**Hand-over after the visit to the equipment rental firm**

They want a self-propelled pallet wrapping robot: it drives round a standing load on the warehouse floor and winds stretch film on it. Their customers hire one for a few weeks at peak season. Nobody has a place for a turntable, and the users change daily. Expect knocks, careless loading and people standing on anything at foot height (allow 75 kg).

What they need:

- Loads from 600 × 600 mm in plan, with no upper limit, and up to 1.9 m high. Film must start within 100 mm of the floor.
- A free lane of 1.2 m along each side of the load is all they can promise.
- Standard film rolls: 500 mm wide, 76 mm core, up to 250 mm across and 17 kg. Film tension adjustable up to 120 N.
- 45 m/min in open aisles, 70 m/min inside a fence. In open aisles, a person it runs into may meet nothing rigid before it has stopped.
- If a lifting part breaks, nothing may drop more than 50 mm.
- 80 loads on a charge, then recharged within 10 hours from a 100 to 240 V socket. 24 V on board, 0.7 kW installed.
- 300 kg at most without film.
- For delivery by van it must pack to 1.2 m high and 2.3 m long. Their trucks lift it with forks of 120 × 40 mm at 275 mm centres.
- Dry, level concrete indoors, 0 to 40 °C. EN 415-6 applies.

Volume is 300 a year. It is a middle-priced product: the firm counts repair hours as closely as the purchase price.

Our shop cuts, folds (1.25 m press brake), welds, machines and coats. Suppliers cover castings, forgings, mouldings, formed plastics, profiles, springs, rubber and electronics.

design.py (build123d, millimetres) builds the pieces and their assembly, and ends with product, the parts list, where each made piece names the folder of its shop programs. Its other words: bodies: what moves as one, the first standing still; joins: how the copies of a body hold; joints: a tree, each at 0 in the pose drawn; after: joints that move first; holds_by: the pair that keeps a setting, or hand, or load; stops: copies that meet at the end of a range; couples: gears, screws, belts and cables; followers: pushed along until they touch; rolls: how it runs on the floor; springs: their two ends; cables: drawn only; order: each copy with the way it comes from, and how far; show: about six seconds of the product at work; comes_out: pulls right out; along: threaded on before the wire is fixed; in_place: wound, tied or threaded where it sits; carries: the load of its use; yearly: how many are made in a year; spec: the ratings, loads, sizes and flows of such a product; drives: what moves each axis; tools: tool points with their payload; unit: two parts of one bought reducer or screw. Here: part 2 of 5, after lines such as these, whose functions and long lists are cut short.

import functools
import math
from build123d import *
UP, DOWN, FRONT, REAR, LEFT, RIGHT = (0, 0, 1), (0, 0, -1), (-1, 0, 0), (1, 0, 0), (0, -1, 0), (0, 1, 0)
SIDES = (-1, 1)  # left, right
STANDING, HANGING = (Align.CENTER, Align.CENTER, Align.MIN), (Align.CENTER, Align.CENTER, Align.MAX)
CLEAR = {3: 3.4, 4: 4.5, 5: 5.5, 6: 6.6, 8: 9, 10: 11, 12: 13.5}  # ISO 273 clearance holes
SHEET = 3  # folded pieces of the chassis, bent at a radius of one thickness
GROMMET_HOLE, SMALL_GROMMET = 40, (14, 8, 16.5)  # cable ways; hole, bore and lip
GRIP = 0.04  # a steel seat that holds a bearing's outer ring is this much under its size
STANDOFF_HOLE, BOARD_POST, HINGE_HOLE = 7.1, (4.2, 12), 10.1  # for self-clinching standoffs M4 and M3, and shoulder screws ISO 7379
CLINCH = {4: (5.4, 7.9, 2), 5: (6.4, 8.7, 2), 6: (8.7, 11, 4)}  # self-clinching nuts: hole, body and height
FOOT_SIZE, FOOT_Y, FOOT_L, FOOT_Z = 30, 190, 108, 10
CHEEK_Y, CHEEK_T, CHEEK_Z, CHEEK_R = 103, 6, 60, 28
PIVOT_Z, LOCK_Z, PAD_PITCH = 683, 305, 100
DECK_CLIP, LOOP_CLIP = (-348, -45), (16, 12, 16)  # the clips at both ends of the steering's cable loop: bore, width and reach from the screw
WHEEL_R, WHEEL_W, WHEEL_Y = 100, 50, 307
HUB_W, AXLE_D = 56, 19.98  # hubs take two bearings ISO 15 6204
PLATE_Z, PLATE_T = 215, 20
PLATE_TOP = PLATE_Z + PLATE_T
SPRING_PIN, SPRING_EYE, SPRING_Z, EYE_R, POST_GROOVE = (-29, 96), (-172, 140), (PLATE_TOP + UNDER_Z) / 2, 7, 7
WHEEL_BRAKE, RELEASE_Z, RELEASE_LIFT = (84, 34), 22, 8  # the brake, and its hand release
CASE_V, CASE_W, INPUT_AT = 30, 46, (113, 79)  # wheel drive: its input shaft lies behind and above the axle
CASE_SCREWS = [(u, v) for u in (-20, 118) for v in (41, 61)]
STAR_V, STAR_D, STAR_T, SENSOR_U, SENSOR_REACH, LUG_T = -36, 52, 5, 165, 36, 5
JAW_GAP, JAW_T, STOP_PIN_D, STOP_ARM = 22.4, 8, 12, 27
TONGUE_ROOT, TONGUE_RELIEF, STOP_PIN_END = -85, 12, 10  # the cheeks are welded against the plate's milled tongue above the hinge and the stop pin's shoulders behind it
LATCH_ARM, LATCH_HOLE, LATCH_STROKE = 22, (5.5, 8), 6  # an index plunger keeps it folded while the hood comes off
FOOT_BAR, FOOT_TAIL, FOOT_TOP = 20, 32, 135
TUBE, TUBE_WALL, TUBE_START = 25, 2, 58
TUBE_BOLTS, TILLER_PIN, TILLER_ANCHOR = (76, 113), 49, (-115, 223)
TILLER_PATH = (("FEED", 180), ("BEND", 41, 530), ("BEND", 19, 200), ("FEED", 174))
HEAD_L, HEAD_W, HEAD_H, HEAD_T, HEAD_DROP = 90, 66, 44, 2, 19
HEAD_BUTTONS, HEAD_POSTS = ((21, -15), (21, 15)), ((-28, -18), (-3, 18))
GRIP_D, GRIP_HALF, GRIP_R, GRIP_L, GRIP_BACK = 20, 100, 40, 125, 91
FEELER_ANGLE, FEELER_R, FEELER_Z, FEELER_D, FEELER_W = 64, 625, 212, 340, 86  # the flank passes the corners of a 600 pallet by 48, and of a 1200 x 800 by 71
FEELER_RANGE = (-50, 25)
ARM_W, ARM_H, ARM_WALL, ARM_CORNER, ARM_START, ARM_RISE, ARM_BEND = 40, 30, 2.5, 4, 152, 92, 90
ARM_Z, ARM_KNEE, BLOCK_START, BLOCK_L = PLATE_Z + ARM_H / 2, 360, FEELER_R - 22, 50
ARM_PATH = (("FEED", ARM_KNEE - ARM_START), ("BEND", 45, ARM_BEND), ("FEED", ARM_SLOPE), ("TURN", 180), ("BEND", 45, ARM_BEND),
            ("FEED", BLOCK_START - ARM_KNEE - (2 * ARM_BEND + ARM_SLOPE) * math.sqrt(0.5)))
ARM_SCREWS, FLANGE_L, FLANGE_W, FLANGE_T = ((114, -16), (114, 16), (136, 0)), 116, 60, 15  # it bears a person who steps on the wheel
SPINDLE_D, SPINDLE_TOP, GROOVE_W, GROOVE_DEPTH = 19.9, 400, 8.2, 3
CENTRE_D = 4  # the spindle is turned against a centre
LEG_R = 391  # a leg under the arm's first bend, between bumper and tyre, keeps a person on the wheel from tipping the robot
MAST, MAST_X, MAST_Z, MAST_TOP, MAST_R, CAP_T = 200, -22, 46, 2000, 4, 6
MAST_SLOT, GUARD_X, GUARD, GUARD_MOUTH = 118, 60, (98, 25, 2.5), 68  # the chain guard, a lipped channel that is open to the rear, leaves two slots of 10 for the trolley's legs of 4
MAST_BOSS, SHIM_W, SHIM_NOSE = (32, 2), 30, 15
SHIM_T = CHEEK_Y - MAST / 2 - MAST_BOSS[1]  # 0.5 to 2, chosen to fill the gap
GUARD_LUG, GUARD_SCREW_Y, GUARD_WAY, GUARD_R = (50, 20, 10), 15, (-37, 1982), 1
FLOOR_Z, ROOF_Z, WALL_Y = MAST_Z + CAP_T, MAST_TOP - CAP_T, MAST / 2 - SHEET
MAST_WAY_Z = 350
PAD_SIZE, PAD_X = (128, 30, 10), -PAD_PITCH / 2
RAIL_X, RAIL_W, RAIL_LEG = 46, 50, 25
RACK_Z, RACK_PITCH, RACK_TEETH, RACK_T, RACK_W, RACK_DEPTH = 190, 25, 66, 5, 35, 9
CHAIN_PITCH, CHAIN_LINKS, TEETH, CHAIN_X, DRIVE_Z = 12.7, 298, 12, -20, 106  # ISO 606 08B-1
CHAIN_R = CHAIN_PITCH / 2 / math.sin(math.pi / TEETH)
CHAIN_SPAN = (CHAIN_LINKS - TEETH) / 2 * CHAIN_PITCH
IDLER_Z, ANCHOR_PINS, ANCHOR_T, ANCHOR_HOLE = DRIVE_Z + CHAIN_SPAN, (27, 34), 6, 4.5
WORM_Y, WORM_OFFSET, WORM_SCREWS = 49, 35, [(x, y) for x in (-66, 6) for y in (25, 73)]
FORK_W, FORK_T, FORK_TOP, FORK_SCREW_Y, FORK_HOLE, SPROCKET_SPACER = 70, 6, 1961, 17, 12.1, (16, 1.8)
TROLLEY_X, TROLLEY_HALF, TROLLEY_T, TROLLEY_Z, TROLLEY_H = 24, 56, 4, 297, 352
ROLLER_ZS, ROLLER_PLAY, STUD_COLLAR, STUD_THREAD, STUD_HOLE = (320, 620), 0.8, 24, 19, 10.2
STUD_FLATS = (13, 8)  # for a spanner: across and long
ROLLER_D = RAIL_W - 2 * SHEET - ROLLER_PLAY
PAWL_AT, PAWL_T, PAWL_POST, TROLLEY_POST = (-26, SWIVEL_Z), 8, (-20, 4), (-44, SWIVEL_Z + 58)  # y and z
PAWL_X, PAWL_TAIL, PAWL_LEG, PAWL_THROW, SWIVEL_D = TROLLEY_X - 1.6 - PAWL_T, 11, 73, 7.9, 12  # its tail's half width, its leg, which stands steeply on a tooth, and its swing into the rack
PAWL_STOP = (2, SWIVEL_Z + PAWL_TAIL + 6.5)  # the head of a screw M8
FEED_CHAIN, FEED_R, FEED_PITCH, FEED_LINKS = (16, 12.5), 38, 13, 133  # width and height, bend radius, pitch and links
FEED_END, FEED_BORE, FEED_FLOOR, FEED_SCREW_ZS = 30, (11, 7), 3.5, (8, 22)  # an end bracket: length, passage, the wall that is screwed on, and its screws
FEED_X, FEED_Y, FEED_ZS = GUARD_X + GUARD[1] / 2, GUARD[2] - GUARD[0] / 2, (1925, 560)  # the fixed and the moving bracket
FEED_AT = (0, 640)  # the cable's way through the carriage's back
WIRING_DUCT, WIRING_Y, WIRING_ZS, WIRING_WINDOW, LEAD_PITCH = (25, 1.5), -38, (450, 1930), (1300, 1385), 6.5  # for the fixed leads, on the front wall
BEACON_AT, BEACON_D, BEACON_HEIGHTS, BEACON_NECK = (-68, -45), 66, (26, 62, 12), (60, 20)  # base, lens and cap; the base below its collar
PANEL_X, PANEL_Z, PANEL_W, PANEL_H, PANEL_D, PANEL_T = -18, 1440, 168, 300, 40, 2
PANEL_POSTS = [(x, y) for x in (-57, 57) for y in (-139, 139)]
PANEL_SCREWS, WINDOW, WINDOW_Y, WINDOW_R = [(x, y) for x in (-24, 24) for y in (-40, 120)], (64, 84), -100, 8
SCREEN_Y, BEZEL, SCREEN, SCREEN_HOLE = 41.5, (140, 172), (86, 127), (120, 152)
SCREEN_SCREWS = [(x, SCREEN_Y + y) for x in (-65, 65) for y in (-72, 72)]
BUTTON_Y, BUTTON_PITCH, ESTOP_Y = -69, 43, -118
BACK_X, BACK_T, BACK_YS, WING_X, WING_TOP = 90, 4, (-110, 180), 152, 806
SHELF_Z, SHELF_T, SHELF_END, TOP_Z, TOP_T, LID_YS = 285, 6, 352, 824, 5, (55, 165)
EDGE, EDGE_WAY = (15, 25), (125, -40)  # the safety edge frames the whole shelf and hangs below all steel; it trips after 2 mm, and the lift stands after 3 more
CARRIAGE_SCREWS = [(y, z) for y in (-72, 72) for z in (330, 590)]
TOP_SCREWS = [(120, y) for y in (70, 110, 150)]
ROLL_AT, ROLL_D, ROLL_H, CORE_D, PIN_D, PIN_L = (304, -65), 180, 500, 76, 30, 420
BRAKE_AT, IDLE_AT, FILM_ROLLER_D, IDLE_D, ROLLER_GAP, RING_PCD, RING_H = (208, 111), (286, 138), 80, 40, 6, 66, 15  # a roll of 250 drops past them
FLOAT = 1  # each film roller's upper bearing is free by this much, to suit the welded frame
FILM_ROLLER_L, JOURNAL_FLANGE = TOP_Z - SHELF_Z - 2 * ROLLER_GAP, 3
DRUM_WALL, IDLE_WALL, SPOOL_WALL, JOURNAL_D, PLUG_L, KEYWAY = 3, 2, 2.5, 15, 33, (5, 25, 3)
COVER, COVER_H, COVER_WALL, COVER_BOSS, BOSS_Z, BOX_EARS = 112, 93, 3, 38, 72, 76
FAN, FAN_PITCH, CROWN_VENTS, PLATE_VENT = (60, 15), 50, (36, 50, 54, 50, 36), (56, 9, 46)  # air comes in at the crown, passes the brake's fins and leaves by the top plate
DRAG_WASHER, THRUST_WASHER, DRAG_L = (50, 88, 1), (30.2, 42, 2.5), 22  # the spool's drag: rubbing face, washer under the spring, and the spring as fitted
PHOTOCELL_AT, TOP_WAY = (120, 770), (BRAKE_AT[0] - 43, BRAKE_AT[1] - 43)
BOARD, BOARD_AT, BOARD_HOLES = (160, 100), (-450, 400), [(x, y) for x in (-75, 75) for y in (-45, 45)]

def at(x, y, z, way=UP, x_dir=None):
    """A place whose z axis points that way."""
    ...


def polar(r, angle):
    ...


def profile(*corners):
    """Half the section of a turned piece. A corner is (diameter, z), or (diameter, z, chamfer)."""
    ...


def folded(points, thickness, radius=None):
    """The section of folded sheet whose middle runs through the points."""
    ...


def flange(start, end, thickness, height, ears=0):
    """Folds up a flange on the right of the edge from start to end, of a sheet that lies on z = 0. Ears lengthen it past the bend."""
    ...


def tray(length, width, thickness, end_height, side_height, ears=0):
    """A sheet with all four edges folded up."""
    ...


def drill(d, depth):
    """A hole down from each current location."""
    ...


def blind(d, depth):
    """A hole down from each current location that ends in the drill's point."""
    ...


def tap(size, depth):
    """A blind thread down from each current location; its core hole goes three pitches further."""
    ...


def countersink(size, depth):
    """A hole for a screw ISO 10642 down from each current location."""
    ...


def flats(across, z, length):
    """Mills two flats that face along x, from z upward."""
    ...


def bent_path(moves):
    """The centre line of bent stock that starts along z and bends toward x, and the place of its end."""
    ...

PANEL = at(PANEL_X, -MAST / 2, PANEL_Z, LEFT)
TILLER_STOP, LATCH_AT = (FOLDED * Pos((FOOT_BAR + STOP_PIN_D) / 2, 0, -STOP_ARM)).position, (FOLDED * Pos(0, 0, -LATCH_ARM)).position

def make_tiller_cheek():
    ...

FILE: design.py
def make_latch_cheek():
    with BuildPart() as cheek:
        add(make_tiller_cheek())
        with Locations((LATCH_AT.X, LATCH_AT.Z, JAW_T)):
            drill(10, JAW_T)  # M10 x 1 for the index plunger
    return cheek.part


def make_tiller_stop_pin():
    shoulder, end = JAW_GAP / 2, JAW_GAP / 2 + JAW_T
    with BuildPart() as pin:
        revolve(profile((0, -end), (STOP_PIN_END, -end, 0.5), (STOP_PIN_END, -shoulder), (STOP_PIN_D, -shoulder), (STOP_PIN_D, shoulder), (STOP_PIN_END, shoulder), (STOP_PIN_END, end, 0.5), (0, end)), Axis.Z)
    return pin.part


CABLE_GROOVE = (6, 4.5, 30)  # width, depth and start above the hinge


def make_tiller_foot():
    with BuildPart() as foot:
        with Locations((0, 0, -FOOT_TAIL)):
            Box(FOOT_BAR, FOOT_BAR, FOOT_TAIL + FOOT_TOP, align=STANDING)
        with BuildSketch(Plane.YZ.offset(FOOT_BAR / 2)):
            SlotCenterPoint((0, FOOT_TOP), (0, CABLE_GROOVE[2]), CABLE_GROOVE[0])
        extrude(amount=-CABLE_GROOVE[1], mode=Mode.SUBTRACT)
        for z, d in ((0, 12), (TILLER_PIN, 8), *[(z, CLEAR[6]) for z in TUBE_BOLTS]):
            with Locations(at(0, FOOT_BAR / 2, z, RIGHT)):
                drill(d, FOOT_BAR)
        with Locations(at(0, FOOT_BAR / 2, -LATCH_ARM, RIGHT)):
            blind(*LATCH_HOLE)
    return foot.part


def make_tiller_tube():
    with BuildPart() as tube:
        with BuildSketch():
            RectangleRounded(TUBE, TUBE, TUBE_WALL + 1)
            RectangleRounded(TUBE - 2 * TUBE_WALL, TUBE - 2 * TUBE_WALL, 1, mode=Mode.SUBTRACT)
        sweep(path=bent_path(TILLER_PATH)[0])
        with Locations(*[at(0, TUBE / 2, z - TUBE_START, RIGHT) for z in TUBE_BOLTS]):
            drill(CLEAR[6], TUBE)
    return tube.part


GRIP_PATH = (("FEED", GRIP_HALF - GRIP_R - TUBE / 2), ("BEND", 90, GRIP_R), ("FEED", GRIP_L - 2 * GRIP_R), ("BEND", 90, GRIP_R), ("FEED", GRIP_HALF - GRIP_R - HEAD_W / 2))


def make_tiller_grip():
    with BuildPart() as grip:
        with BuildSketch():
            Circle(GRIP_D / 2)
            Circle(GRIP_D / 2 - TUBE_WALL, mode=Mode.SUBTRACT)
        sweep(path=bent_path(GRIP_PATH)[0])
    return grip.part


def make_tiller_head():
    with BuildPart() as head:  # it lies on its top; the underside is open
        tray(HEAD_L, HEAD_W, HEAD_T, HEAD_H, HEAD_H, ears=1.6)
        with Locations((0, 0, HEAD_T)):
            with Locations(*HEAD_BUTTONS):
                drill(22.3, HEAD_T)  # IEC 60947-5-1 push buttons
            with Locations(*HEAD_POSTS):
                drill(STANDOFF_HOLE, HEAD_T)
        with Locations(at(-HEAD_L / 2, 0, HEAD_H - HEAD_DROP, FRONT)):
            drill(SMALL_GROMMET[0], HEAD_T)
    return head.part


def make_tiller_head_cover():
    with BuildPart() as cover:
        with BuildSketch():
            RectangleRounded(HEAD_L + 2, HEAD_W + 2, 3)
            with Locations(*HEAD_POSTS):
                Circle(CLEAR[4] / 2, mode=Mode.SUBTRACT)
        extrude(amount=HEAD_T)
    return cover.part


# Feeler

def make_feeler_arm():
    with BuildPart() as arm:
        with BuildSketch():
            RectangleRounded(ARM_H, ARM_W, ARM_CORNER)
            RectangleRounded(ARM_H - 2 * ARM_WALL, ARM_W - 2 * ARM_WALL, ARM_CORNER - ARM_WALL, mode=Mode.SUBTRACT)
        sweep(path=bent_path(ARM_PATH)[0])
    return arm.part


def make_feeler_flange():
    with BuildPart() as plate:
        with BuildSketch():
            with Locations((ARM_START + 5, 0)):
                Rectangle(FLANGE_L, FLANGE_W)
            with Locations(*ARM_SCREWS):
                Circle(CLEAR[8] / 2, mode=Mode.SUBTRACT)
        extrude(amount=FLANGE_T)
    return plate.part


def make_feeler_leg():
    with BuildPart() as leg:  # its top fits the underside of the arm's bend
        Box(FOOT_SIZE, FOOT_SIZE, ARM_Z - FOOT_Z, align=STANDING)
        with Locations(at(ARM_KNEE - LEG_R, 0, ARM_Z + ARM_BEND - FOOT_Z, RIGHT)):
            Cylinder(ARM_BEND + ARM_H / 2, 2 * FOOT_SIZE, mode=Mode.SUBTRACT)
    return leg.part


BLOCK_END = BLOCK_START + BLOCK_L - FEELER_R


def make_feeler_block():
    with BuildPart() as block:
        with Locations((BLOCK_END, 0)):
            Box(BLOCK_L, ARM_W, ARM_H, align=(Align.MAX, Align.CENTER, Align.CENTER))
        with Locations((0, 0, ARM_H / 2)):
            drill(20, ARM_H)
        with Locations(at(BLOCK_END, 0, 0, REAR)):
            drill(8, BLOCK_END)
    return block.part


SPINDLE_FOOT = FEELER_Z + HUB_W / 2
GROOVE_ENDS = [ARM_Z + ARM_RISE - SPINDLE_FOOT - travel for travel in FEELER_RANGE]


def make_feeler_spindle():
    top, end = SPINDLE_TOP - SPINDLE_FOOT, 0.5 - HUB_W
    with BuildPart() as spindle:
        revolve(profile((0, end), (AXLE_D, end, 1), (AXLE_D, 0), (27, 0), (27, 1), (34, 1), (34, 8, 1), (SPINDLE_D, 8), (SPINDLE_D, top, 1), (CENTRE_D, top),
                        (0, top - CENTRE_D / 2)), Axis.Z)
        with Locations(at(0, 0, end, DOWN)):
            tap(10, 20)
        with BuildSketch(Plane.YZ.offset(SPINDLE_D / 2 - GROOVE_DEPTH)):  # the knob's screw runs in this groove
            SlotCenterPoint((0, sum(GROOVE_ENDS) / 2), (0, GROOVE_ENDS[0]), GROOVE_W)
        extrude(amount=GROOVE_DEPTH, mode=Mode.SUBTRACT)
    return spindle.part


# Mast

def make_mast():
    half = (MAST - SHEET) / 2
    with BuildPart() as mast:  # rolled as a lipped channel, since it is longer than the brake
        corners = [(half, -MAST_SLOT / 2), (half, -half), (-half, -half), (-half, half), (half, half), (half, MAST_SLOT / 2)]
        extrude(folded(corners, SHEET, MAST_R), ROOF_Z - MAST_Z, dir=UP)
        with Locations(*[at(x - MAST_X, side * MAST / 2, z - MAST_Z, (0, side, 0)) for side in SIDES for x in (0, -PAD_PITCH) for z in (LOCK_Z, PIVOT_Z)]):
            drill(CLEAR[10], SHEET)
        with Locations(at(-MAST / 2, 0, MAST_WAY_Z - MAST_Z, FRONT)):
            drill(GROMMET_HOLE, SHEET)
        with BuildSketch(Plane(Pos(-MAST_X, 0, -MAST_Z) * PANEL)):
            with Locations((0, WINDOW_Y)):
                RectangleRounded(*WINDOW, WINDOW_R)
            with Locations(*PANEL_SCREWS):
                Circle(CLEAR[5] / 2)
        extrude(amount=-SHEET, mode=Mode.SUBTRACT)
    return mast.part


def channel(width, leg, wall):
    with BuildSketch() as section:
        Rectangle(width, leg, align=(Align.CENTER, Align.MIN))
        with Locations((0, wall)):
            Rectangle(width - 2 * wall, leg, align=(Align.CENTER, Align.MIN), mode=Mode.SUBTRACT)
    return section.sketch


def make_mast_rail():
    with BuildPart() as rail:
        extrude(channel(RAIL_W, RAIL_LEG, SHEET), ROOF_Z - FLOOR_Z)
    return rail.part


GUARD_Z, GUARD_SCREW_ZS = FLOOR_Z + 1, (FLOOR_Z + GUARD_LUG[1] / 2, ROOF_Z - GUARD_LUG[1] / 2)


def make_chain_guard():
    width, depth, wall = GUARD
    web, lip, half = wall / 2, depth - wall / 2, (width - wall) / 2
    with BuildPart() as guard:
        corners = [(lip, -GUARD_MOUTH / 2), (lip, -half), (web, -half), (web, half), (lip, half), (lip, GUARD_MOUTH / 2)]
        extrude(folded(corners, wall, GUARD_R), ROOF_Z - 1 - GUARD_Z, dir=UP)
        with Locations(*[at(0, side * GUARD_SCREW_Y, z - GUARD_Z, FRONT) for z in GUARD_SCREW_ZS for side in SIDES]):
            drill(CLEAR[5], wall)
        with Locations(at(0, GUARD_WAY[0], GUARD_WAY[1] - GUARD_Z, FRONT)):
            drill(SMALL_GROMMET[0], wall)
        with Locations(*[at(depth / 2, -width / 2, FEED_ZS[0] + z - GUARD_Z, LEFT) for z in FEED_SCREW_ZS]):
            countersink(3, wall)
    return guard.part


def make_guard_lug():
    with BuildPart() as lug:
        Box(*GUARD_LUG, align=HANGING)
        with GridLocations(2 * GUARD_SCREW_Y, 0, 2, 1):
            drill(5, GUARD_LUG[2])
    return lug.part


def make_mast_pad():
    with BuildPart() as pad:
        Box(*PAD_SIZE, align=HANGING)
        with GridLocations(PAD_PITCH, 0, 2, 1):
            drill(10, PAD_SIZE[2])
    return pad.part


def make_mast_boss():
    return ring(CLEAR[10], *MAST_BOSS)


def slotted_shim(reach, tail):
    """Slides in from the rear over the slackened bolts, which lie from 0 to reach ahead."""
    with BuildPart() as shim:
        with BuildSketch():
            with Locations((tail, 0)):
                RectangleRounded(tail + reach + SHIM_NOSE, SHIM_W, 3, align=(Align.MAX, Align.CENTER))
            SlotCenterPoint((-reach - SHIM_NOSE, 0), (0, 0), CLEAR[10], mode=Mode.SUBTRACT)
        extrude(amount=SHIM_T)
    return shim.part


def make_lock_shim():
    return slotted_shim(PAD_PITCH, MAST_X + MAST / 2)


def make_pivot_shim():
    return slotted_shim(0, CHEEK_R - 6)


def make_arrester_rack():
    teeth = [corner for k in range(RACK_TEETH) for corner in ((RACK_W - RACK_DEPTH, k * RACK_PITCH), (RACK_W, (k + 1) * RACK_PITCH - 4), (RACK_W, (k + 1) * RACK_PITCH))]
    with BuildPart() as rack:
        with BuildSketch():
            Polygon((0, 0), *teeth, (0, RACK_TEETH * RACK_PITCH), align=None)
        extrude(amount=RACK_T)
    return rack.part


BUFFER_X = TROLLEY_X + TROLLEY_T / 2


def make_mast_floor():
    with BuildPart() as plate:
        with BuildSketch():
            with Locations((MAST_X, 0)):
                RectangleRounded(2 * WALL_Y, 2 * WALL_Y, MAST_R + 1)
            with Locations(*WORM_SCREWS, (BUFFER_X, 0)):
                Circle(CLEAR[6] / 2, mode=Mode.SUBTRACT)
        extrude(amount=CAP_T)
    return plate.part


CAP_SCREWS = [(x, side * (WALL_Y - PAD_SIZE[1] / 2)) for x in (0, -PAD_PITCH) for side in SIDES]
BEACON_SCREWS = [(BEACON_AT[0] + side * 20, BEACON_AT[1]) for side in SIDES]


def make_mast_cap():
    with BuildPart() as plate:
        with BuildSketch():
            with Locations((MAST_X, 0)):
                RectangleRounded(MAST, MAST, MAST_R + SHEET)
            for d, spots in ((CLEAR[10], CAP_SCREWS), (CLEAR[6], [(CHAIN_X, side * FORK_SCREW_Y) for side in SIDES]), (CLEAR[6], [(BUFFER_X, 0)]), (CLEAR[5], BEACON_SCREWS), (12, [BEACON_AT])):
                with Locations(*spots):
                    Circle(d / 2, mode=Mode.SUBTRACT)
        extrude(amount=CAP_T)
    return plate.part


def make_tension_fork():
    y, top = (FORK_W - FORK_T) / 2, FORK_TOP - IDLER_Z
    with BuildPart() as fork:
        extrude(Plane.YZ * folded([(-y, -14), (-y, top - FORK_T / 2), (y, top - FORK_T / 2), (y, -14)], FORK_T), 18, both=True)
        with Locations(at(0, FORK_W / 2, 0, RIGHT)):
            drill(FORK_HOLE, FORK_W)
        with Locations(*[(0, side * FORK_SCREW_Y, top) for side in SIDES]):
            drill(6, FORK_T)
    return fork.part


def make_sprocket_spacer():
    return tube(*SPROCKET_SPACER, FORK_W / 2 - FORK_T - 4.3)


# Trolley

def make_trolley():
    x, y, tab = TROLLEY_X + TROLLEY_T / 2, TROLLEY_HALF - TROLLEY_T / 2, BACK_X - TROLLEY_T / 2
    with BuildPart() as trolley:
        extrude(folded([(tab, -86), (tab, -y), (x, -y), (x, y), (tab, y), (tab, 86)], TROLLEY_T), TROLLEY_H, dir=UP)
        with Locations(*[at(RAIL_X, TROLLEY_HALF, z - TROLLEY_Z, RIGHT) for z in ROLLER_ZS]):
            drill(STUD_HOLE, 2 * TROLLEY_HALF)
        with Locations(*[at(BACK_X, y, z - TROLLEY_Z, REAR) for y, z in CARRIAGE_SCREWS]):
            drill(CLINCH[6][0], TROLLEY_T)
        for (y, z), d in ((PAWL_AT, 8), (TROLLEY_POST, 4), (PAWL_STOP, 8)):
            with Locations(at(TROLLEY_X, y, z - TROLLEY_Z, FRONT)):
                drill(d, TROLLEY_T)
    return trolley.part


def make_chain_anchor():
    with BuildPart() as anchor:
        with BuildSketch():
            Circle(7)
            with Locations((0, -7)):
                Rectangle(TROLLEY_X - CHAIN_X - CHAIN_R, 30, align=Align.MIN)
            Circle(ANCHOR_HOLE / 2, mode=Mode.SUBTRACT)  # for the connecting link at the chain's lower end
        extrude(amount=ANCHOR_T)
    return anchor.part


def make_arrester_pawl():
    eye = -PAWL_AT[0]
    with BuildPart() as pawl:  # the carriage hangs by its tail, which the chain's pull keeps on a stop; when that pull is lost, the spring throws the tip into the rack
        with BuildSketch() as outline:
            Polygon((-32, -PAWL_LEG), (-18, -PAWL_LEG), (10, -PAWL_TAIL), (eye + 12, -PAWL_TAIL), (eye + 12, PAWL_TAIL), (-27, PAWL_TAIL), (-23, 22 - PAWL_LEG), (-32, 4 - PAWL_LEG), align=None)
            fillet([v for v in outline.vertices() if v.Y > 10 - PAWL_LEG], 4)
            for d, spot in ((HINGE_HOLE, (0, 0)), (SWIVEL_D, (eye, 0)), (4, PAWL_POST)):
                with Locations(spot):
                    Circle(d / 2, mode=Mode.SUBTRACT)
        extrude(amount=PAWL_T)
    return pawl.part


SWIVEL_EYE = PAWL_X + PAWL_T - CHAIN_X - CHAIN_R
SWIVEL_L, SWIVEL_TONGUE = round(SWIVEL_EYE) + 7, 14


def make_chain_swivel():
    d = SWIVEL_D - 0.08
    with BuildPart() as pin:  # it turns in the pawl, so that the chain's upper end needn't bend sideways; its head is shut in by the trolley
        revolve(profile((0, -1.3), (15, -1.3), (15, 0), (d, 0), (d, SWIVEL_L, 0.5), (0, SWIVEL_L)), Axis.Z)
        flats(ANCHOR_T, SWIVEL_L - SWIVEL_TONGUE, SWIVEL_TONGUE)
        with Locations(at(ANCHOR_T / 2, 0, SWIVEL_EYE, REAR)):
            drill(ANCHOR_HOLE, ANCHOR_T)
    return pin.part


def make_roller_stud():
    d, seat = 11.98, STUD_COLLAR + 8  # a sliding seat for a bearing ISO 15 6001
    with BuildPart() as stud:
        revolve(profile((0, -STUD_THREAD), (10, -STUD_THREAD, 1), (10, 0), (16, 0, 0.3), (16, STUD_COLLAR, 0.3), (d, STUD_COLLAR), (d, seat), (11.5, seat), (11.5, seat + 1.1),  # groove for a circlip DIN 471
                        (d, seat + 1.1), (d, seat + 3, 0.5), (0, seat + 3)), Axis.Z)
        flats(STUD_FLATS[0], 0, STUD_FLATS[1])
    return stud.part


def make_guide_roller():
    face = WALL_Y - SHEET - TROLLEY_HALF - STUD_COLLAR - ROLLER_PLAY
    with BuildPart() as roller:  # takes a bearing ISO 15 6001; the rail's back keeps it from walking off
        revolve(profile((28 - 2 * GRIP, -2, 0.5), (ROLLER_D, -2, 1), (ROLLER_D, face, 1.5), (24, face), (24, 8), (28 - 2 * GRIP, 8)), Axis.Z)
    return roller.part


# Film carriage

def make_carriage_back():
    left, right = BACK_YS[0] + 2 * BACK_T, BACK_YS[1] - 2 * BACK_T
    lid = TOP_Z - 2 * BACK_T
    with BuildPart() as back:  # it lies on its front face: x runs to the right and y upward
        with BuildSketch():
            Polygon((left, SHELF_Z), (right, SHELF_Z), (right, WING_TOP), (LID_YS[1], WING_TOP), (LID_YS[1], lid), (LID_YS[0], lid), (LID_YS[0], WING_TOP), (left, WING_TOP), align=None)
            with Locations(*CARRIAGE_SCREWS):
                Circle(CLEAR[6] / 2, mode=Mode.SUBTRACT)
            with Locations(FEED_AT):
                Circle(8, mode=Mode.SUBTRACT)
                with GridLocations(0, BOX_EARS, 1, 2):
                    Circle(2, mode=Mode.SUBTRACT)
        extrude(amount=BACK_T)
        for start, end in (((left, WING_TOP), (left, SHELF_Z)), ((right, SHELF_Z), (right, WING_TOP)), ((LID_YS[1], lid), (LID_YS[0], lid))):
            flange(start, end, BACK_T, WING_X - BACK_X)
        with Locations(*[at(y, TOP_Z, x - BACK_X, RIGHT) for x, y in TOP_SCREWS]):
            drill(CLEAR[6], BACK_T)
        with Locations(at(BACK_YS[1], PHOTOCELL_AT[1], PHOTOCELL_AT[0] - BACK_X, REAR)):
            drill(18.4, BACK_T)
    return back.part


def make_feed_lug():
    with BuildPart() as lug:  # reaches from the carriage's back into the guard, and carries the energy chain's moving end
        with BuildSketch():
            with Locations((-FEED_CHAIN[0] / 2, 0)):
                Rectangle(BACK_X - FEED_X + FEED_CHAIN[0] / 2, FEED_END, align=Align.MIN)
            with Locations(*[(0, z) for z in FEED_SCREW_ZS]):
                Circle(CLEAR[3] / 2, mode=Mode.SUBTRACT)
        extrude(amount=SHEET)
    return lug.part


def roller_holes(mode):
    """The holes that shelf and top plate share."""
    with Locations(BRAKE_AT):
        Circle(15, mode=mode)
        with PolarLocations(RING_PCD / 2, 3):
            Circle(2.5, mode=mode)
    with Locations(IDLE_AT):
        Circle(STUD_HOLE / 2, mode=mode)


def shelf_outline(inset=0):
    with BuildSketch() as plan:
        with Locations(((BACK_X + SHELF_END) / 2, sum(BACK_YS) / 2)):
            RectangleRounded(SHELF_END - BACK_X - 2 * inset, BACK_YS[1] - BACK_YS[0] - 2 * inset, max(2 * BACK_T - inset, 1))
    return plan.sketch


def make_roll_shelf():
    with BuildPart() as shelf:
        with BuildSketch():
            add(shelf_outline())
            roller_holes(Mode.SUBTRACT)
            for d, spot in ((16, EDGE_WAY), (CLEAR[12], ROLL_AT)):
                with Locations(spot):
                    Circle(d / 2, mode=Mode.SUBTRACT)
        extrude(amount=-SHELF_T)
    return shelf.part


COVER_SCREWS = [(BRAKE_AT[0] + x * COVER_BOSS, BRAKE_AT[1] + y * COVER_BOSS) for x, y in ((1, 1), (1, -1), (-1, 1))]


def make_carriage_top():
    low, high, tip = BRAKE_AT[1] - COVER / 2 - 3, BRAKE_AT[1] + COVER / 2 + 4, BRAKE_AT[0] + COVER / 2
    with BuildPart() as plate:
        with BuildSketch() as plan:
            Polygon((BACK_X + BACK_T, low), (tip - 16, low), (tip, low + 16), (IDLE_AT[0] + 14, IDLE_AT[1] - 10), (IDLE_AT[0] + 14, high), (BACK_X + BACK_T, high), align=None)
            fillet(plan.vertices(), 6)
            roller_holes(Mode.SUBTRACT)
            for d, spots in ((CLEAR[6], TOP_SCREWS), (CLEAR[4], COVER_SCREWS), (16, [TOP_WAY])):
                with Locations(*spots):
                    Circle(d / 2, mode=Mode.SUBTRACT)
            with Locations(BRAKE_AT), PolarLocations(PLATE_VENT[2], 3, -90, 270):
                SlotOverall(*PLATE_VENT[:2], rotation=90, mode=Mode.SUBTRACT)
        extrude(amount=TOP_T)
    return plate.part


@functools.cache
def tube(outer, wall, length):
    with BuildPart() as piece:
        with BuildSketch():
            Circle(outer / 2)
            Circle(outer / 2 - wall, mode=Mode.SUBTRACT)
        extrude(amount=length)
    return piece.part


DRUM_D, DRUM_L = FILM_ROLLER_D - 10, FILM_ROLLER_L - 2 * JOURNAL_FLANGE


def make_brake_roller_tube():
    return tube(DRUM_D, DRUM_WALL, DRUM_L)


def make_brake_roller_sleeve():
    return tube(FILM_ROLLER_D, (FILM_ROLLER_D - DRUM_D) / 2, FILM_ROLLER_L)  # it covers the journals' flanges too


def journal(plate, stub):
    """A roller's end: a plug, a neck that passes the plate, and a seat for a bearing ISO 15 6202."""
    d, seat, plug = JOURNAL_D + 0.01, ROLLER_GAP + plate, DRUM_D - 2 * DRUM_WALL - 0.1
    return profile((0, -PLUG_L), (plug, -PLUG_L, 1), (plug, -JOURNAL_FLANGE), (DRUM_D, -JOURNAL_FLANGE), (DRUM_D, 0, 0.5), (20, 0), (20, seat, 0.3),
                   (d, seat), (d, seat + stub, 0.8), (0, seat + stub))


def make_lower_journal():
    with BuildPart() as end:
        revolve(journal(SHELF_T + 2 * FLOAT, 13), Axis.Z)
    return end.part


KEY_Z = ROLLER_GAP + TOP_T + RING_H + 18


def make_upper_journal():
    with BuildPart() as end:
        revolve(journal(TOP_T + FLOAT, 50), Axis.Z)
        with BuildSketch(Plane.YZ.offset(JOURNAL_D / 2 - KEYWAY[2])):  # keyway DIN 6885
            with Locations((0, KEY_Z)):
                SlotOverall(KEYWAY[1], KEYWAY[0], rotation=90)
        extrude(amount=JOURNAL_D / 2, mode=Mode.SUBTRACT)
    return end.part


def make_bearing_ring():
    with BuildPart() as ring:
        revolve(profile((35, 0, 0.5), (78, 0, 0.5), (78, RING_H, 0.5), (30, RING_H), (30, 11 + 2 * FLOAT), (35, 11 + 2 * FLOAT)), Axis.Z)
        with Locations((0, 0, RING_H)), PolarLocations(RING_PCD / 2, 3):
            drill(CLEAR[5], RING_H)
    return ring.part


def make_idle_roller_tube():
    return tube(IDLE_D, IDLE_WALL, DRUM_L - FLOAT)


def make_idle_roller_plug():
    seat, floor, spigot = 28 - GRIP / 2, STUD_COLLAR + 8 - ROLLER_GAP, IDLE_D - 2 * IDLE_WALL - 0.1
    with BuildPart() as plug:  # takes a bearing ISO 15 6001
        revolve(profile((seat, 0, 0.5), (IDLE_D, 0, 0.5), (IDLE_D, JOURNAL_FLANGE), (spigot, JOURNAL_FLANGE), (spigot, floor + 5, 1), (24, floor + 5), (24, floor), (seat, floor)), Axis.Z)
    return plug.part


def make_roll_pin():
    with BuildPart() as pin:
        Cylinder(PIN_D / 2, PIN_L, align=STANDING)
        with Locations(at(0, 0, 0, DOWN)):
            tap(12, 26)
        with Locations((0, 0, PIN_L)):
            tap(10, 20)
    return pin.part


def make_drag_washer():
    return ring(CLEAR[12], *DRAG_WASHER[1:])


SPOOL_Z, SPOOL_D, SPOOL_SEAT, SPOOL_HEAD, SPOOL_SINK = SHELF_Z + DRAG_WASHER[2], CORE_D - 1, 14, 20, 7.2  # the seat sets the film's edges 10 or more within the rollers' ends
SPOOL_TOP = PIN_L + 1 - DRAG_L - THRUST_WASHER[2]
SPOOL_SPIGOT, SPOOL_L, SPOOL_SCREW_Z, SPOOL_PLUG = SPOOL_D - 2 * SPOOL_WALL - 0.4, SPOOL_TOP - SPOOL_SEAT - SPOOL_HEAD, 10, 20
GRIPPER, GRIPPER_BALL, GRIPPER_DENT, GRIPPER_SPAN = (8, 16), 5, 0.04, SPOOL_D - 0.4  # a ball plunger's thread and length, its ball, its dent in the core, and the span of two opposite faces


def opposite(d, *heights):
    """Two places opposite each other on a round face, at each height."""
    return [at(0, side * d / 2, z, (0, side, 0)) for z in heights for side in SIDES]


SPOOL_SCREWS = opposite(SPOOL_D - 0.4, SPOOL_SCREW_Z, SPOOL_L - SPOOL_SCREW_Z)
# Four ball plungers bite into the film's core, so that it takes the spool along. Free, their balls span 77.6; a 3 inch core presses each in by 0.7, with 47 N.
# At a friction of 0.3 they pass 2.1 N m, and with the core's seat 2.2 near empty and 4.2 with a roll of 17 kg, where the spool's drag is 1.3 and 2.4.
GRIPPERS = [Rot(0, 0, 90) * place for place in opposite(GRIPPER_SPAN, SPOOL_SCREW_Z, SPOOL_L - SPOOL_SCREW_Z)]


def make_spool_tube():
    with BuildPart() as barrel:
        add(tube(SPOOL_D, SPOOL_WALL, SPOOL_L))
        with Locations(*[place * Pos(0, 0, 0.2) for place in SPOOL_SCREWS]):
            drill(CLEAR[3], 2 * SPOOL_WALL)
            Cone(0, SPOOL_SINK / 2, SPOOL_SINK / 2, align=HANGING, mode=Mode.SUBTRACT)
        with Locations(*[place * Pos(0, 0, 0.2) for place in GRIPPERS]):
            drill(CLEAR[GRIPPER[0]], 2 * SPOOL_WALL)
    return barrel.part


def make_spool_foot():
    with BuildPart() as foot:
        (land, rim, _), top = DRAG_WASHER, SPOOL_SEAT + SPOOL_PLUG
        revolve(profile((PIN_D + 0.4, 1, 0.5), (land, 1), (land, 0), (rim, 0, 0.5), (rim, SPOOL_SEAT, 0.5), (SPOOL_SPIGOT, SPOOL_SEAT), (SPOOL_SPIGOT, top, 1), (PIN_D + 0.4, top, 0.5)), Axis.Z)
        with Locations(*opposite(SPOOL_SPIGOT, SPOOL_SEAT + SPOOL_SCREW_Z)):
            tap(3, 12)
        with Locations((0, 0, SPOOL_SEAT)), Locations(*GRIPPERS[:2]):
            drill(GRIPPER[0], GRIPPER_SPAN / 2)
    return foot.part


def make_spool_head():
    with BuildPart() as head:  # its cone leads the film's core on
        revolve(profile((PIN_D + 0.4, -SPOOL_PLUG, 0.5), (SPOOL_SPIGOT, -SPOOL_PLUG, 1), (SPOOL_SPIGOT, 0), (SPOOL_D, 0), (SPOOL_D, 5), (55, SPOOL_HEAD), (PIN_D + 0.4, SPOOL_HEAD, 0.5)), Axis.Z)
        with Locations(*opposite(SPOOL_SPIGOT, -SPOOL_SCREW_Z)):
            tap(3, 12)
        with Locations((0, 0, -SPOOL_L)), Locations(*GRIPPERS[2:]):
            drill(GRIPPER[0], GRIPPER_SPAN / 2)
    return head.part


def cap_body(inset):
    """The brake cover's outside, or with an inset its inside."""
    with BuildPart() as body:
        with BuildSketch():
            RectangleRounded(COVER - 2 * inset, COVER - 2 * inset, 17 - inset)
        extrude(amount=COVER_H - inset, taper=1.5)
        fillet(body.edges().group_by(Axis.Z)[-1], 11 - inset)
        with BuildSketch():
            RectangleRounded(COVER + 6 - 2 * inset, COVER + 6 - 2 * inset, 20 - inset)
        extrude(amount=10, taper=12)
    return body.part


def make_brake_cover():
    with BuildPart() as cover:
        add(cap_body(0))
        add(cap_body(COVER_WALL), mode=Mode.SUBTRACT)
        with Locations(*[(x - BRAKE_AT[0], y - BRAKE_AT[1], BOSS_Z) for x, y in COVER_SCREWS]):  # bosses for tapping screws
            Cone(4, 4.3, COVER_H - BOSS_Z - 1.5, align=STANDING)
            Cone(1.7, 1.45, COVER_H - BOSS_Z - COVER_WALL, align=STANDING, mode=Mode.SUBTRACT)
        with BuildSketch(Plane.XY.offset(COVER_H)):
            for k, length in enumerate(CROWN_VENTS):
                with Locations((0, 9 * (k - 2))):
                    SlotOverall(length, 5)
        extrude(amount=-COVER_WALL, mode=Mode.SUBTRACT)
        with Locations((0, 0, COVER_H)), GridLocations(FAN_PITCH, FAN_PITCH, 2, 2):
            countersink(3, COVER_WALL)
    return cover.part

# Control panel and board

def make_panel_housing():
    with BuildPart() as housing:
        tray(PANEL_W, PANEL_H, PANEL_T, PANEL_D, PANEL_D, ears=1.6)
        with BuildSketch():
            with Locations((0, WINDOW_Y)):
                RectangleRounded(*WINDOW, WINDOW_R)
            for d, spots in ((STANDOFF_HOLE, PANEL_POSTS), (CLEAR[5], PANEL_SCREWS)):
                with Locations(*spots):
                    Circle(d / 2)
        extrude(amount=PANEL_T, mode=Mode.SUBTRACT)
    return housing.part


BUTTONS = [(k * BUTTON_PITCH, BUTTON_Y) for k in (-1, 0, 1)]


def make_panel_face():
    with BuildPart() as face:
        with BuildSketch():
            RectangleRounded(PANEL_W, PANEL_H, 3)
            with Locations((0, SCREEN_Y)):
                RectangleRounded(*SCREEN_HOLE, 2, mode=Mode.SUBTRACT)
            for d, spots in ((CLEAR[4], PANEL_POSTS), (CLEAR[3], SCREEN_SCREWS), (19.2, BUTTONS), (22.3, [(0, ESTOP_Y)])):
                with Locations(*spots):
                    Circle(d / 2, mode=Mode.SUBTRACT)
        extrude(amount=PANEL_T)
    return face.part


def make_control_board():
    with BuildPart() as board:
        with BuildSketch():
            Rectangle(*BOARD)  # Eurocard IEC 60297
            with Locations(*BOARD_HOLES):
                Circle(1.6, mode=Mode.SUBTRACT)
        extrude(amount=1.6)
    return board.part


# Standard parts

FLATS = {3: 5.5, 4: 7, 5: 8, 6: 10, 8: 13, 10: 16, 12: 18, 16: 24}
KEYS = {3: 2.5, 4: 3, 5: 4, 6: 5, 8: 6, 10: 8, 12: 10}


def hexagon(flats, height, z=0, mode=Mode.ADD):
    with BuildSketch(Plane.XY.offset(z)) as outline:
        RegularPolygon(flats / 2, 6, major_radius=False)
    extrude(outline.sketch, height, mode=mode)


def screw(size, length, head, top, key):
    with BuildPart() as part:
        revolve(profile((0, -length), (size, -length, 0.1 * size), *head, (0, top)), Axis.Z)
        hexagon(key, -0.55 * (top or 0.6 * size), top, Mode.SUBTRACT)
    return part.part


@functools.cache
def cap_screw(size, length):
    d = {3: 5.5, 4: 7, 5: 8.5, 6: 10, 8: 13, 10: 16, 12: 18}[size]
    return screw(size, length, [(size, 0), (d, 0), (d, size, 0.08 * size)], size, KEYS[size])


@functools.cache
def button_screw(size, length):
    d, k = {3: 5.7, 4: 7.6, 5: 9.5, 6: 10.5, 8: 14, 10: 17.5}[size], 0.55 * size
    return screw(size, length, [(size, 0), (d, 0), (d, 0.15 * k), (0.88 * d, 0.5 * k), (0.7 * d, 0.8 * k), (0.47 * d, k)], k, 0.62 * size)


@functools.cache
def sunk_screw(size, length):
    return screw(size, length, [(size, -0.62 * size), (2.24 * size, 0)], 0, 0.62 * size)


@functools.cache
def shoulder_screw(d, length, size, thread_length):
    return screw(size, length + thread_length, [(size, -length), (d - 0.02, -length), (d - 0.02, 0), (d + 6, 0), (d + 6, d - 3, 0.5)], d - 3, d / 2)


@functools.cache
def hex_bolt(size, length):
    with BuildPart() as bolt:
        revolve(profile((0, -length), (size, -length, 0.6), (size, 0), (0, 0)), Axis.Z)
        hexagon(FLATS[size], {5: 3.5, 6: 4, 8: 5.3, 10: 6.4, 12: 7.5}[size])
    return bolt.part


@functools.cache
def nut(size, height, flats=None, collar=0):
    with BuildPart() as part:
        hexagon(flats or FLATS[size], height)
        if collar:
            Cylinder(0.46 * FLATS[size], collar, align=STANDING)
        Cylinder(size / 2, 60, mode=Mode.SUBTRACT)
    return part.part


def lock_nut(size):
    height, collar = {5: (4.7, 6.2), 6: (5.2, 7), 8: (6.8, 9.2), 10: (8.4, 11.4), 16: (14.8, 19.6)}[size]
    return nut(size, height, collar=collar)


def clinch_nut(size):
    shank, body, height = CLINCH[size]
    return turned((size, -0.9), (shank, -0.9), (shank, 0), (body, 0), (body, height), (size, height))


def ring(bore, outside, height):
    return tube(outside, (outside - bore) / 2, height)


def washer(size):
    return ring(*{5: (5.3, 10, 1), 6: (6.4, 12, 1.6), 8: (8.4, 16, 1.6), 10: (10.5, 20, 2), 12: (13, 24, 2.5), 16: (17, 30, 3)}[size])


BEARINGS = {6001: (12, 17.1, 28, 8), 6202: (15, 21.4, 35, 11), 6204: (20, 28.6, 47, 14)}


def inner_ring(number):
    bore, shoulder, _, width = BEARINGS[number]
    return ring(bore, shoulder, width)


def outer_ring(number):
    _, shoulder, outside, width = BEARINGS[number]
    return ring(shoulder + 0.6, outside, width)


@functools.cache
def turned(*corners):
    with BuildPart() as part:
        revolve(profile(*corners), Axis.Z)
    return part.part


def circlip(bore, outside, thickness):
    with BuildPart() as clip:
        add(ring(bore, outside, thickness))
        Box(outside, 0.15 * outside, 3 * thickness, align=(Align.MIN, Align.CENTER, Align.CENTER), mode=Mode.SUBTRACT)
    return clip.part


def parallel_key(width, length):
    with BuildPart() as key:
        with BuildSketch():
            SlotOverall(length, width)
        extrude(amount=width)
    return key.part


def grommet(panel, hole=GROMMET_HOLE, bore=32, lip=45):
    return turned((bore, -2, 0.6), (lip, -2, 0.8), (lip, 0), (hole, 0), (hole, panel), (lip, panel), (lip, panel + 2, 0.8), (bore, panel + 2, 0.6))


def make_slotted_nut():
    with BuildPart() as part:
        revolve(profile((30, 0), (38, 0), (45, 2), (45, 7), (30, 7)), Axis.Z)
        with PolarLocations(22.5, 4):
            Box(4, 5, 20, mode=Mode.SUBTRACT)
    return part.part


def make_eye_bolt():
    with BuildPart() as bolt:
        Torus(EYE_R, 3, rotation=(90, 0, 0))
        with Locations((0, 0, -EYE_R)):
            Cylinder(2.8, 4, align=HANGING)
        with Locations((0, 0, -EYE_R - 3.5)):
            Cylinder(4, 50, align=HANGING)
    return bolt.part


def make_spring_post():
    groove = SPRING_Z - PLATE_TOP
    with BuildPart() as post:
        revolve(profile((0, -14), (8, -14, 0.8), (8, 0), (12, 0), (12, groove - 1.7), (POST_GROOVE, groove - 1.7), (POST_GROOVE, groove + 1.7), (12, groove + 1.7), (12, groove + 5, 1), (0, groove + 5)), Axis.Z)
        hexagon(FLATS[8], 6)
    return post.part


def make_cable_clip():
    bore, width, reach = LOOP_CLIP
    with BuildPart() as clip:
        with BuildSketch(Plane.XZ):
            with Locations((-6, 0)):
                Rectangle(reach + 6, 1.6, align=Align.MIN)
            with Locations((reach, bore / 2 + 2.2)):
                Circle(bore / 2 + 2)
                Circle(bore / 2, mode=Mode.SUBTRACT)
        extrude(amount=width / 2, both=True)
        Cylinder(CLEAR[5] / 2, 4, mode=Mode.SUBTRACT)
    return clip.part


def make_tiller_socket():
    with BuildPart() as socket:
        revolve(profile((8, -10), (16, -10, 0.6), (16, 0), (12, 0), (12, 14, 0.5), (0, 14), (0, 0), (8, 0)), Axis.Z)
        hexagon(19, 4)
    return socket.part


def make_tiller_plug():
    with BuildPart() as plug:
        revolve(profile((12, 0), (15, 0, 0.5), (15, 12), (13, 12), (13, 28, 2), (0, 28), (0, 9), (12, 9)), Axis.Z)
        with Locations(at(0, 0, 21, FRONT)):
            Cylinder(4.5, 24, align=STANDING)
    return plug.part


def make_latch_body():
    with BuildPart() as body:
        revolve(profile((0, -JAW_T), (10, -JAW_T, 0.5), (10, 16), (0, 16)), Axis.Z)
        hexagon(12, 5)
        Cylinder(2.52, 40, mode=Mode.SUBTRACT)
    return body.part


def make_cable_gland():
    with BuildPart() as gland:
        revolve(profile((0, -8), (16, -8), (16, 0), (15, 0), (15, 7), (21, 7), (21, 25, 3), (0, 25)), Axis.Z)
        hexagon(19, 3.5)
        Cylinder(3.6, 60, mode=Mode.SUBTRACT)
    return gland.part


def make_feed_bracket():
    with BuildPart() as bracket:  # it is screwed on by the face at y = 0
        Box(*FEED_CHAIN, FEED_END, align=(Align.CENTER, Align.MIN, Align.MIN))
        with Locations((0, FEED_FLOOR, 0)):
            Box(*FEED_BORE, FEED_END, align=(Align.CENTER, Align.MIN, Align.MIN), mode=Mode.SUBTRACT)
        with Locations(*[at(0, 0, z, LEFT) for z in FEED_SCREW_ZS]):
            drill(3, FEED_FLOOR)
    return bracket.part


def make_wiring_duct():
    size, wall = WIRING_DUCT
    with BuildPart() as duct:  # its lid is drawn in one with it, and its slots only where the panel's leads enter
        with BuildSketch():
            Rectangle(size, size)
            Rectangle(size - 2 * wall, size - 2 * wall, mode=Mode.SUBTRACT)
        extrude(amount=WIRING_ZS[1] - WIRING_ZS[0])
        with Locations((0, -size / 2, WIRING_WINDOW[0] - WIRING_ZS[0])):
            Box(size - 2 * wall, 2 * wall, WIRING_WINDOW[1] - WIRING_WINDOW[0], align=STANDING, mode=Mode.SUBTRACT)
    return duct.part


def cable_lug(size):
    barrel = size / 2 + 0.5
    with BuildPart() as lug:
        Cylinder(size, size / 4, align=STANDING)
        Box(2 * size, size, size / 4, align=(Align.MIN, Align.CENTER, Align.MIN))
        with Locations(at(size + 5, 0, barrel + 0.1, REAR)):
            Cylinder(barrel, size + 5, align=STANDING)
        Cylinder(size / 2 + 0.2, size, mode=Mode.SUBTRACT)
    return lug.part


# Wheels

def tyre(outside, bore, width, shoulder):
    with BuildPart() as part:
        with BuildSketch(Plane.XZ) as section:
            with Locations((bore / 2, 0)):
                Rectangle((outside - bore) / 2, width, align=(Align.MIN, Align.CENTER))
            fillet(section.vertices().group_by(Axis.X)[-1], shoulder)
        revolve(axis=Axis.Z)
    return part.part


def wheel_centre(*face):
    """A wheel's centre with a bearing seat on each side; face runs from the hub out to the rim."""
    half = [(41, HUB_W / 2 - 14), (47 - GRIP, HUB_W / 2 - 14), (47 - GRIP, HUB_W / 2), *face]
    return turned(*half, *[(d, -z) for d, z, *_ in half[::-1]])


def make_feeler_tyre():
    belly = FEELER_D / 2 - FEELER_W / 2
    with BuildPart() as part:
        with BuildSketch(Plane.XZ):
            with Locations((belly, 0)):
                Circle(FEELER_W / 2)
                Rectangle(belly - 90, 60, align=(Align.MAX, Align.CENTER))
                with PolarLocations(FEELER_W / 2 + 0.5, 9, -56, 112, endpoint=True):
                    Circle(2.2, mode=Mode.SUBTRACT)  # ribbed tread
            Rectangle(96, FEELER_W, align=(Align.MIN, Align.CENTER), mode=Mode.SUBTRACT)
            Rectangle(102, 16, align=(Align.MIN, Align.CENTER), mode=Mode.SUBTRACT)  # keyed to a ridge of the rim
        revolve(axis=Axis.Z)
    return part.part


def make_feeler_rim():
    with BuildPart() as rim:
        add(wheel_centre((58, 28), (60, 3), (150, 3), (172, 24), (182, 33), (192, 33), (192, 8), (204, 8)))
        with PolarLocations(58, 12):  # ribs from hub to rim
            Box(60, 2.5, 44)
    return rim.part


def make_drive_wheel_hub():
    with BuildPart() as hub:
        revolve(profile((20, -24), (172, -24), (172, 24), (164, 24), (160, 20), (100, 31), (96, 28), (26, 28), (26, 17), (20, 17)), Axis.Z)
        Box(12.8, 6, 2 * 17, align=(Align.MIN, Align.CENTER, Align.CENTER), mode=Mode.SUBTRACT)
        Box(12.8, 6, 24, align=(Align.MIN, Align.CENTER, Align.MAX), mode=Mode.SUBTRACT)
        with Locations((0, 0, 28)), PolarLocations(28, 3, 140):
            drill(8, 12)
    return hub.part


# Wheel drive: z runs to the left along the axle and y upward. Its gears are drawn without teeth.

LAY_AT = tuple(Vector(INPUT_AT).normalized() * 78)[:2]
CASE_OUT, MOTOR_L = -CASE_V - CASE_W, 140


def make_drive_case():
    with BuildPart() as case:
        with BuildSketch(Plane.XY.offset(CASE_OUT)):
            Circle(72)
            with Locations(INPUT_AT):
                Circle(PLATE_Z - WHEEL_R - INPUT_AT[1])
            with Locations((50, PLATE_Z - WHEEL_R)):
                Rectangle(166, 20, align=(Align.CENTER, Align.MAX))
            with Locations(LAY_AT):
                Circle(57)
            make_hull()
        extrude(amount=CASE_W)
        with Locations((*INPUT_AT, -CASE_V)):
            Cylinder(14, CASE_V + 26, align=STANDING)
        with Locations((0, 0, -CASE_V - 6)):
            drill(132, 34)
            with Locations(LAY_AT):
                drill(102, 34)
            with Locations(INPUT_AT):
                drill(24, 34)
        for spot, d, top, depth in (((0, 0), 25.1, -CASE_V, CASE_W - 2), (LAY_AT, 15.1, -CASE_V - 2, CASE_W - 4), (INPUT_AT, 12.1, 26, 26 - CASE_OUT)):
            with Locations((*spot, top)):
                drill(d, depth)
        with Locations(*[at(u, PLATE_Z - WHEEL_R, -v, RIGHT) for u, v in CASE_SCREWS]):
            drill(8, 17)
    return case.part


def make_drive_output():
    with BuildPart() as shaft:
        revolve(profile((0, -73.8), (25, -73.8), (25, -52), (129, -52), (129, -36.2), (25, -36.2), (25, -24), (20, -24), (20, 16.5, 0.5), (0, 16.5)), Axis.Z)
        with BuildSketch(Plane.YZ.offset(6.5)):
            with Locations((0, -4)):
                SlotOverall(32, 6, rotation=90)
        extrude(amount=4, mode=Mode.SUBTRACT)
        with Locations((0, 0, 16.5)):
            drill(8, 19)
    return shaft.part


def make_drive_rotor():
    star, tail = -STAR_V - STAR_T / 2, CASE_OUT - MOTOR_L
    with BuildPart() as rotor:  # brake disc, commutator, armature and pinion on one shaft
        revolve(profile((0, tail - 12), (56, tail - 12), (56, tail - 6), (12, tail - 6), (12, tail + 8.2), (34, tail + 8.2), (34, tail + 34), (70, tail + 34), (70, CASE_OUT - 12), (12, CASE_OUT - 12),
                        (12, -69.8), (19, -69.8), (19, -56), (12, -56), (12, star), (10, star), (10, star + STAR_T - 0.3), (0, star + STAR_T - 0.3)), Axis.Z)
        with Locations((4, 0, star)):
            Box(4, 10, STAR_T, align=(Align.MIN, Align.CENTER, Align.MIN), mode=Mode.SUBTRACT)
        with Locations((0, 0, star + STAR_T)):
            drill(5, 13)
    return rotor.part


def motor_case(outside, length, bore, shaft):
    return turned((shaft, 0), (outside, 0, 1), (outside, length, 3), (shaft, length), (shaft, length - 8), (bore, length - 8), (bore, 8), (shaft, 8))


def brake_case(outside, length, disc, shaft):
    return turned((shaft, 0), (outside, 0), (outside, length, 1), (0, length), (0, 13), (disc, 13), (disc, 5), (shaft, 5))


def make_traction_brake():
    with BuildPart() as brake:
        add(brake_case(*WHEEL_BRAKE, 58, 12.5))
        with Locations(*opposite(WHEEL_BRAKE[0], RELEASE_Z)):
            drill(5.1, 7)
    return brake.part


def make_brake_release():
    r = WHEEL_BRAKE[0] / 2 + 1.5
    with BuildPart() as lever:  # a stirrup; pulled, it lifts the brake so that the robot can be wheeled with a flat battery
        with BuildSketch():
            Circle(r + 2.5)
            Circle(r, mode=Mode.SUBTRACT)
            with Locations((5, 0)):
                Rectangle(2 * r, 4 * r, align=(Align.MIN, Align.CENTER), mode=Mode.SUBTRACT)
        extrude(amount=5, both=True)
        with Locations(*opposite(2 * r + 2, 0)):
            Cylinder(2.5, 8, align=HANGING)
        with Locations(at(-r - 1, 0, 0, FRONT)):
            Cylinder(3, 50, align=STANDING)
            with Locations((0, 0, 50)):
                Cylinder(7, 20, align=STANDING)
    return lever.part


# Lift gearmotor, about its output axis

WORM_TOP, LIFT_MOTOR_L = 44, 150


def make_worm_case():
    with BuildPart() as case:
        with Locations((-10, WORM_Y, FLOOR_Z - DRIVE_Z)):
            Box(96, 68, WORM_TOP + DRIVE_Z - FLOOR_Z, align=STANDING)
        fillet(case.edges().filter_by(Axis.Z), 5)
        with Locations(at(0, WORM_Y, 0, RIGHT)):
            Cylinder(27, 24.4, mode=Mode.SUBTRACT)
            with Locations((0, 0, 30)):
                drill(20.1, 64)
        with Locations((-WORM_OFFSET, WORM_Y, 0)):
            Cylinder(11, 50.4, mode=Mode.SUBTRACT)
            with Locations((0, 0, WORM_TOP)):
                drill(10.1, WORM_TOP + 38)
        with Locations(*[at(x - CHAIN_X, y, FLOOR_Z - DRIVE_Z, DOWN) for x, y in WORM_SCREWS]):
            drill(6, 13)
    return case.part


def make_worm_wheel():
    with BuildPart() as shaft:  # z runs to the left
        revolve(profile((0, -WORM_Y - 29), (20, -WORM_Y - 29), (20, -WORM_Y - 12), (50, -WORM_Y - 12), (50, -WORM_Y + 12), (20, -WORM_Y + 12), (20, -3.6), (16, -3.6), (16, 22, 0.5), (0, 22)), Axis.Z)
        with BuildSketch(Plane.YZ.offset(5)):
            with Locations((0, 10)):
                SlotOverall(20, 5, rotation=90)
        extrude(amount=3, mode=Mode.SUBTRACT)
    return shaft.part


def make_lift_rotor():
    tail = WORM_TOP + LIFT_MOTOR_L
    return turned((0, -37), (10, -37), (10, -25), (19, -25), (19, 25), (10, 25), (10, WORM_TOP + 12), (48, WORM_TOP + 12), (48, tail - 34), (26, tail - 34), (26, tail - 9), (10, tail - 9),
                  (10, tail + 6), (44, tail + 6), (44, tail + 12), (0, tail + 12))


def sprocket(bore):
    with BuildPart() as wheel:
        with BuildSketch():
            Circle(CHAIN_R + 2.4)
            with PolarLocations(CHAIN_R, TEETH):
                Circle(4.35, mode=Mode.SUBTRACT)
                Polygon((-1.8, -3.95), (4, -6.2), (4, 6.2), (-1.8, 3.95), align=None, mode=Mode.SUBTRACT)
            Circle(bore / 2, mode=Mode.SUBTRACT)
        extrude(amount=3.6, both=True)
    return wheel.part


def make_drive_sprocket():
    with BuildPart() as wheel:
        add(sprocket(16))
        add(ring(16, 33, 22))
        Box(10.3, 5, 50, align=(Align.MIN, Align.CENTER, Align.CENTER), mode=Mode.SUBTRACT)
        with Locations(at(17, 0, 13, REAR)):
            drill(6, 7)
    return wheel.part


def make_lift_chain():
    steps = round(CHAIN_SPAN / CHAIN_PITCH)
    rollers = [(-CHAIN_R, k * CHAIN_PITCH) for k in range(steps + 1)] + [(CHAIN_R, k * CHAIN_PITCH) for k in range(steps + 1) if not ANCHOR_PINS[0] <= k <= ANCHOR_PINS[1]]
    for k in range(1, TEETH // 2):
        x, y = polar(CHAIN_R, k * 360 / TEETH)
        rollers += [(x, -y), (x, CHAIN_SPAN + y)]
    with BuildPart() as chain:  # the side plates are drawn as two bands
        with BuildSketch(Plane.XY.offset(3.9), Plane.XY.offset(-7.3)):
            with Locations((0, CHAIN_SPAN / 2)):
                SlotCenterToCenter(CHAIN_SPAN, 2 * CHAIN_R + 11.8, rotation=90)
                SlotCenterToCenter(CHAIN_SPAN, 2 * CHAIN_R - 11.8, rotation=90, mode=Mode.SUBTRACT)
        extrude(amount=3.4)
        with Locations(*rollers):
            Cylinder(4.25, 7.8)
        with Locations(*[(CHAIN_R, k * CHAIN_PITCH) for k in ANCHOR_PINS]):
            Cylinder(2.22, 7.8)
    return chain.part


def make_film_brake_body():
    with BuildPart() as body:
        revolve(profile((26.2, 0), (78, 0), (78, 44), (26.2, 44), (26.2, 28), (54, 28), (54, 14), (26.2, 14)), Axis.Z)
        with PolarLocations(43.5, 36):  # cooling fins
            Box(11, 2, 44, align=STANDING)
        with Locations((0, 0, 44)), PolarLocations(RING_PCD / 2, 3):
            drill(CLEAR[5], 44)
    return body.part


def make_film_brake_rotor():
    with BuildPart() as rotor:
        revolve(profile((15.03, 2), (26, 2), (26, 14.3), (52, 14.3), (52, 27.7), (26, 27.7), (26, 42), (15.03, 42)), Axis.Z)
        Box(9.8, 5, 100, align=(Align.MIN, Align.CENTER, Align.CENTER), mode=Mode.SUBTRACT)
    return rotor.part


def make_brake_fan():
    side, depth = FAN
    with BuildPart() as fan:  # its blades are drawn as spokes
        with BuildSketch():
            RectangleRounded(side, side, 4)
            Circle(side / 2 - 1.5, mode=Mode.SUBTRACT)
            Circle(12)
            with PolarLocations(20, 7):
                Rectangle(18.5, 2)
            with GridLocations(FAN_PITCH, FAN_PITCH, 2, 2):
                Circle(CLEAR[3] / 2, mode=Mode.SUBTRACT)
        extrude(amount=-depth)
    return fan.part
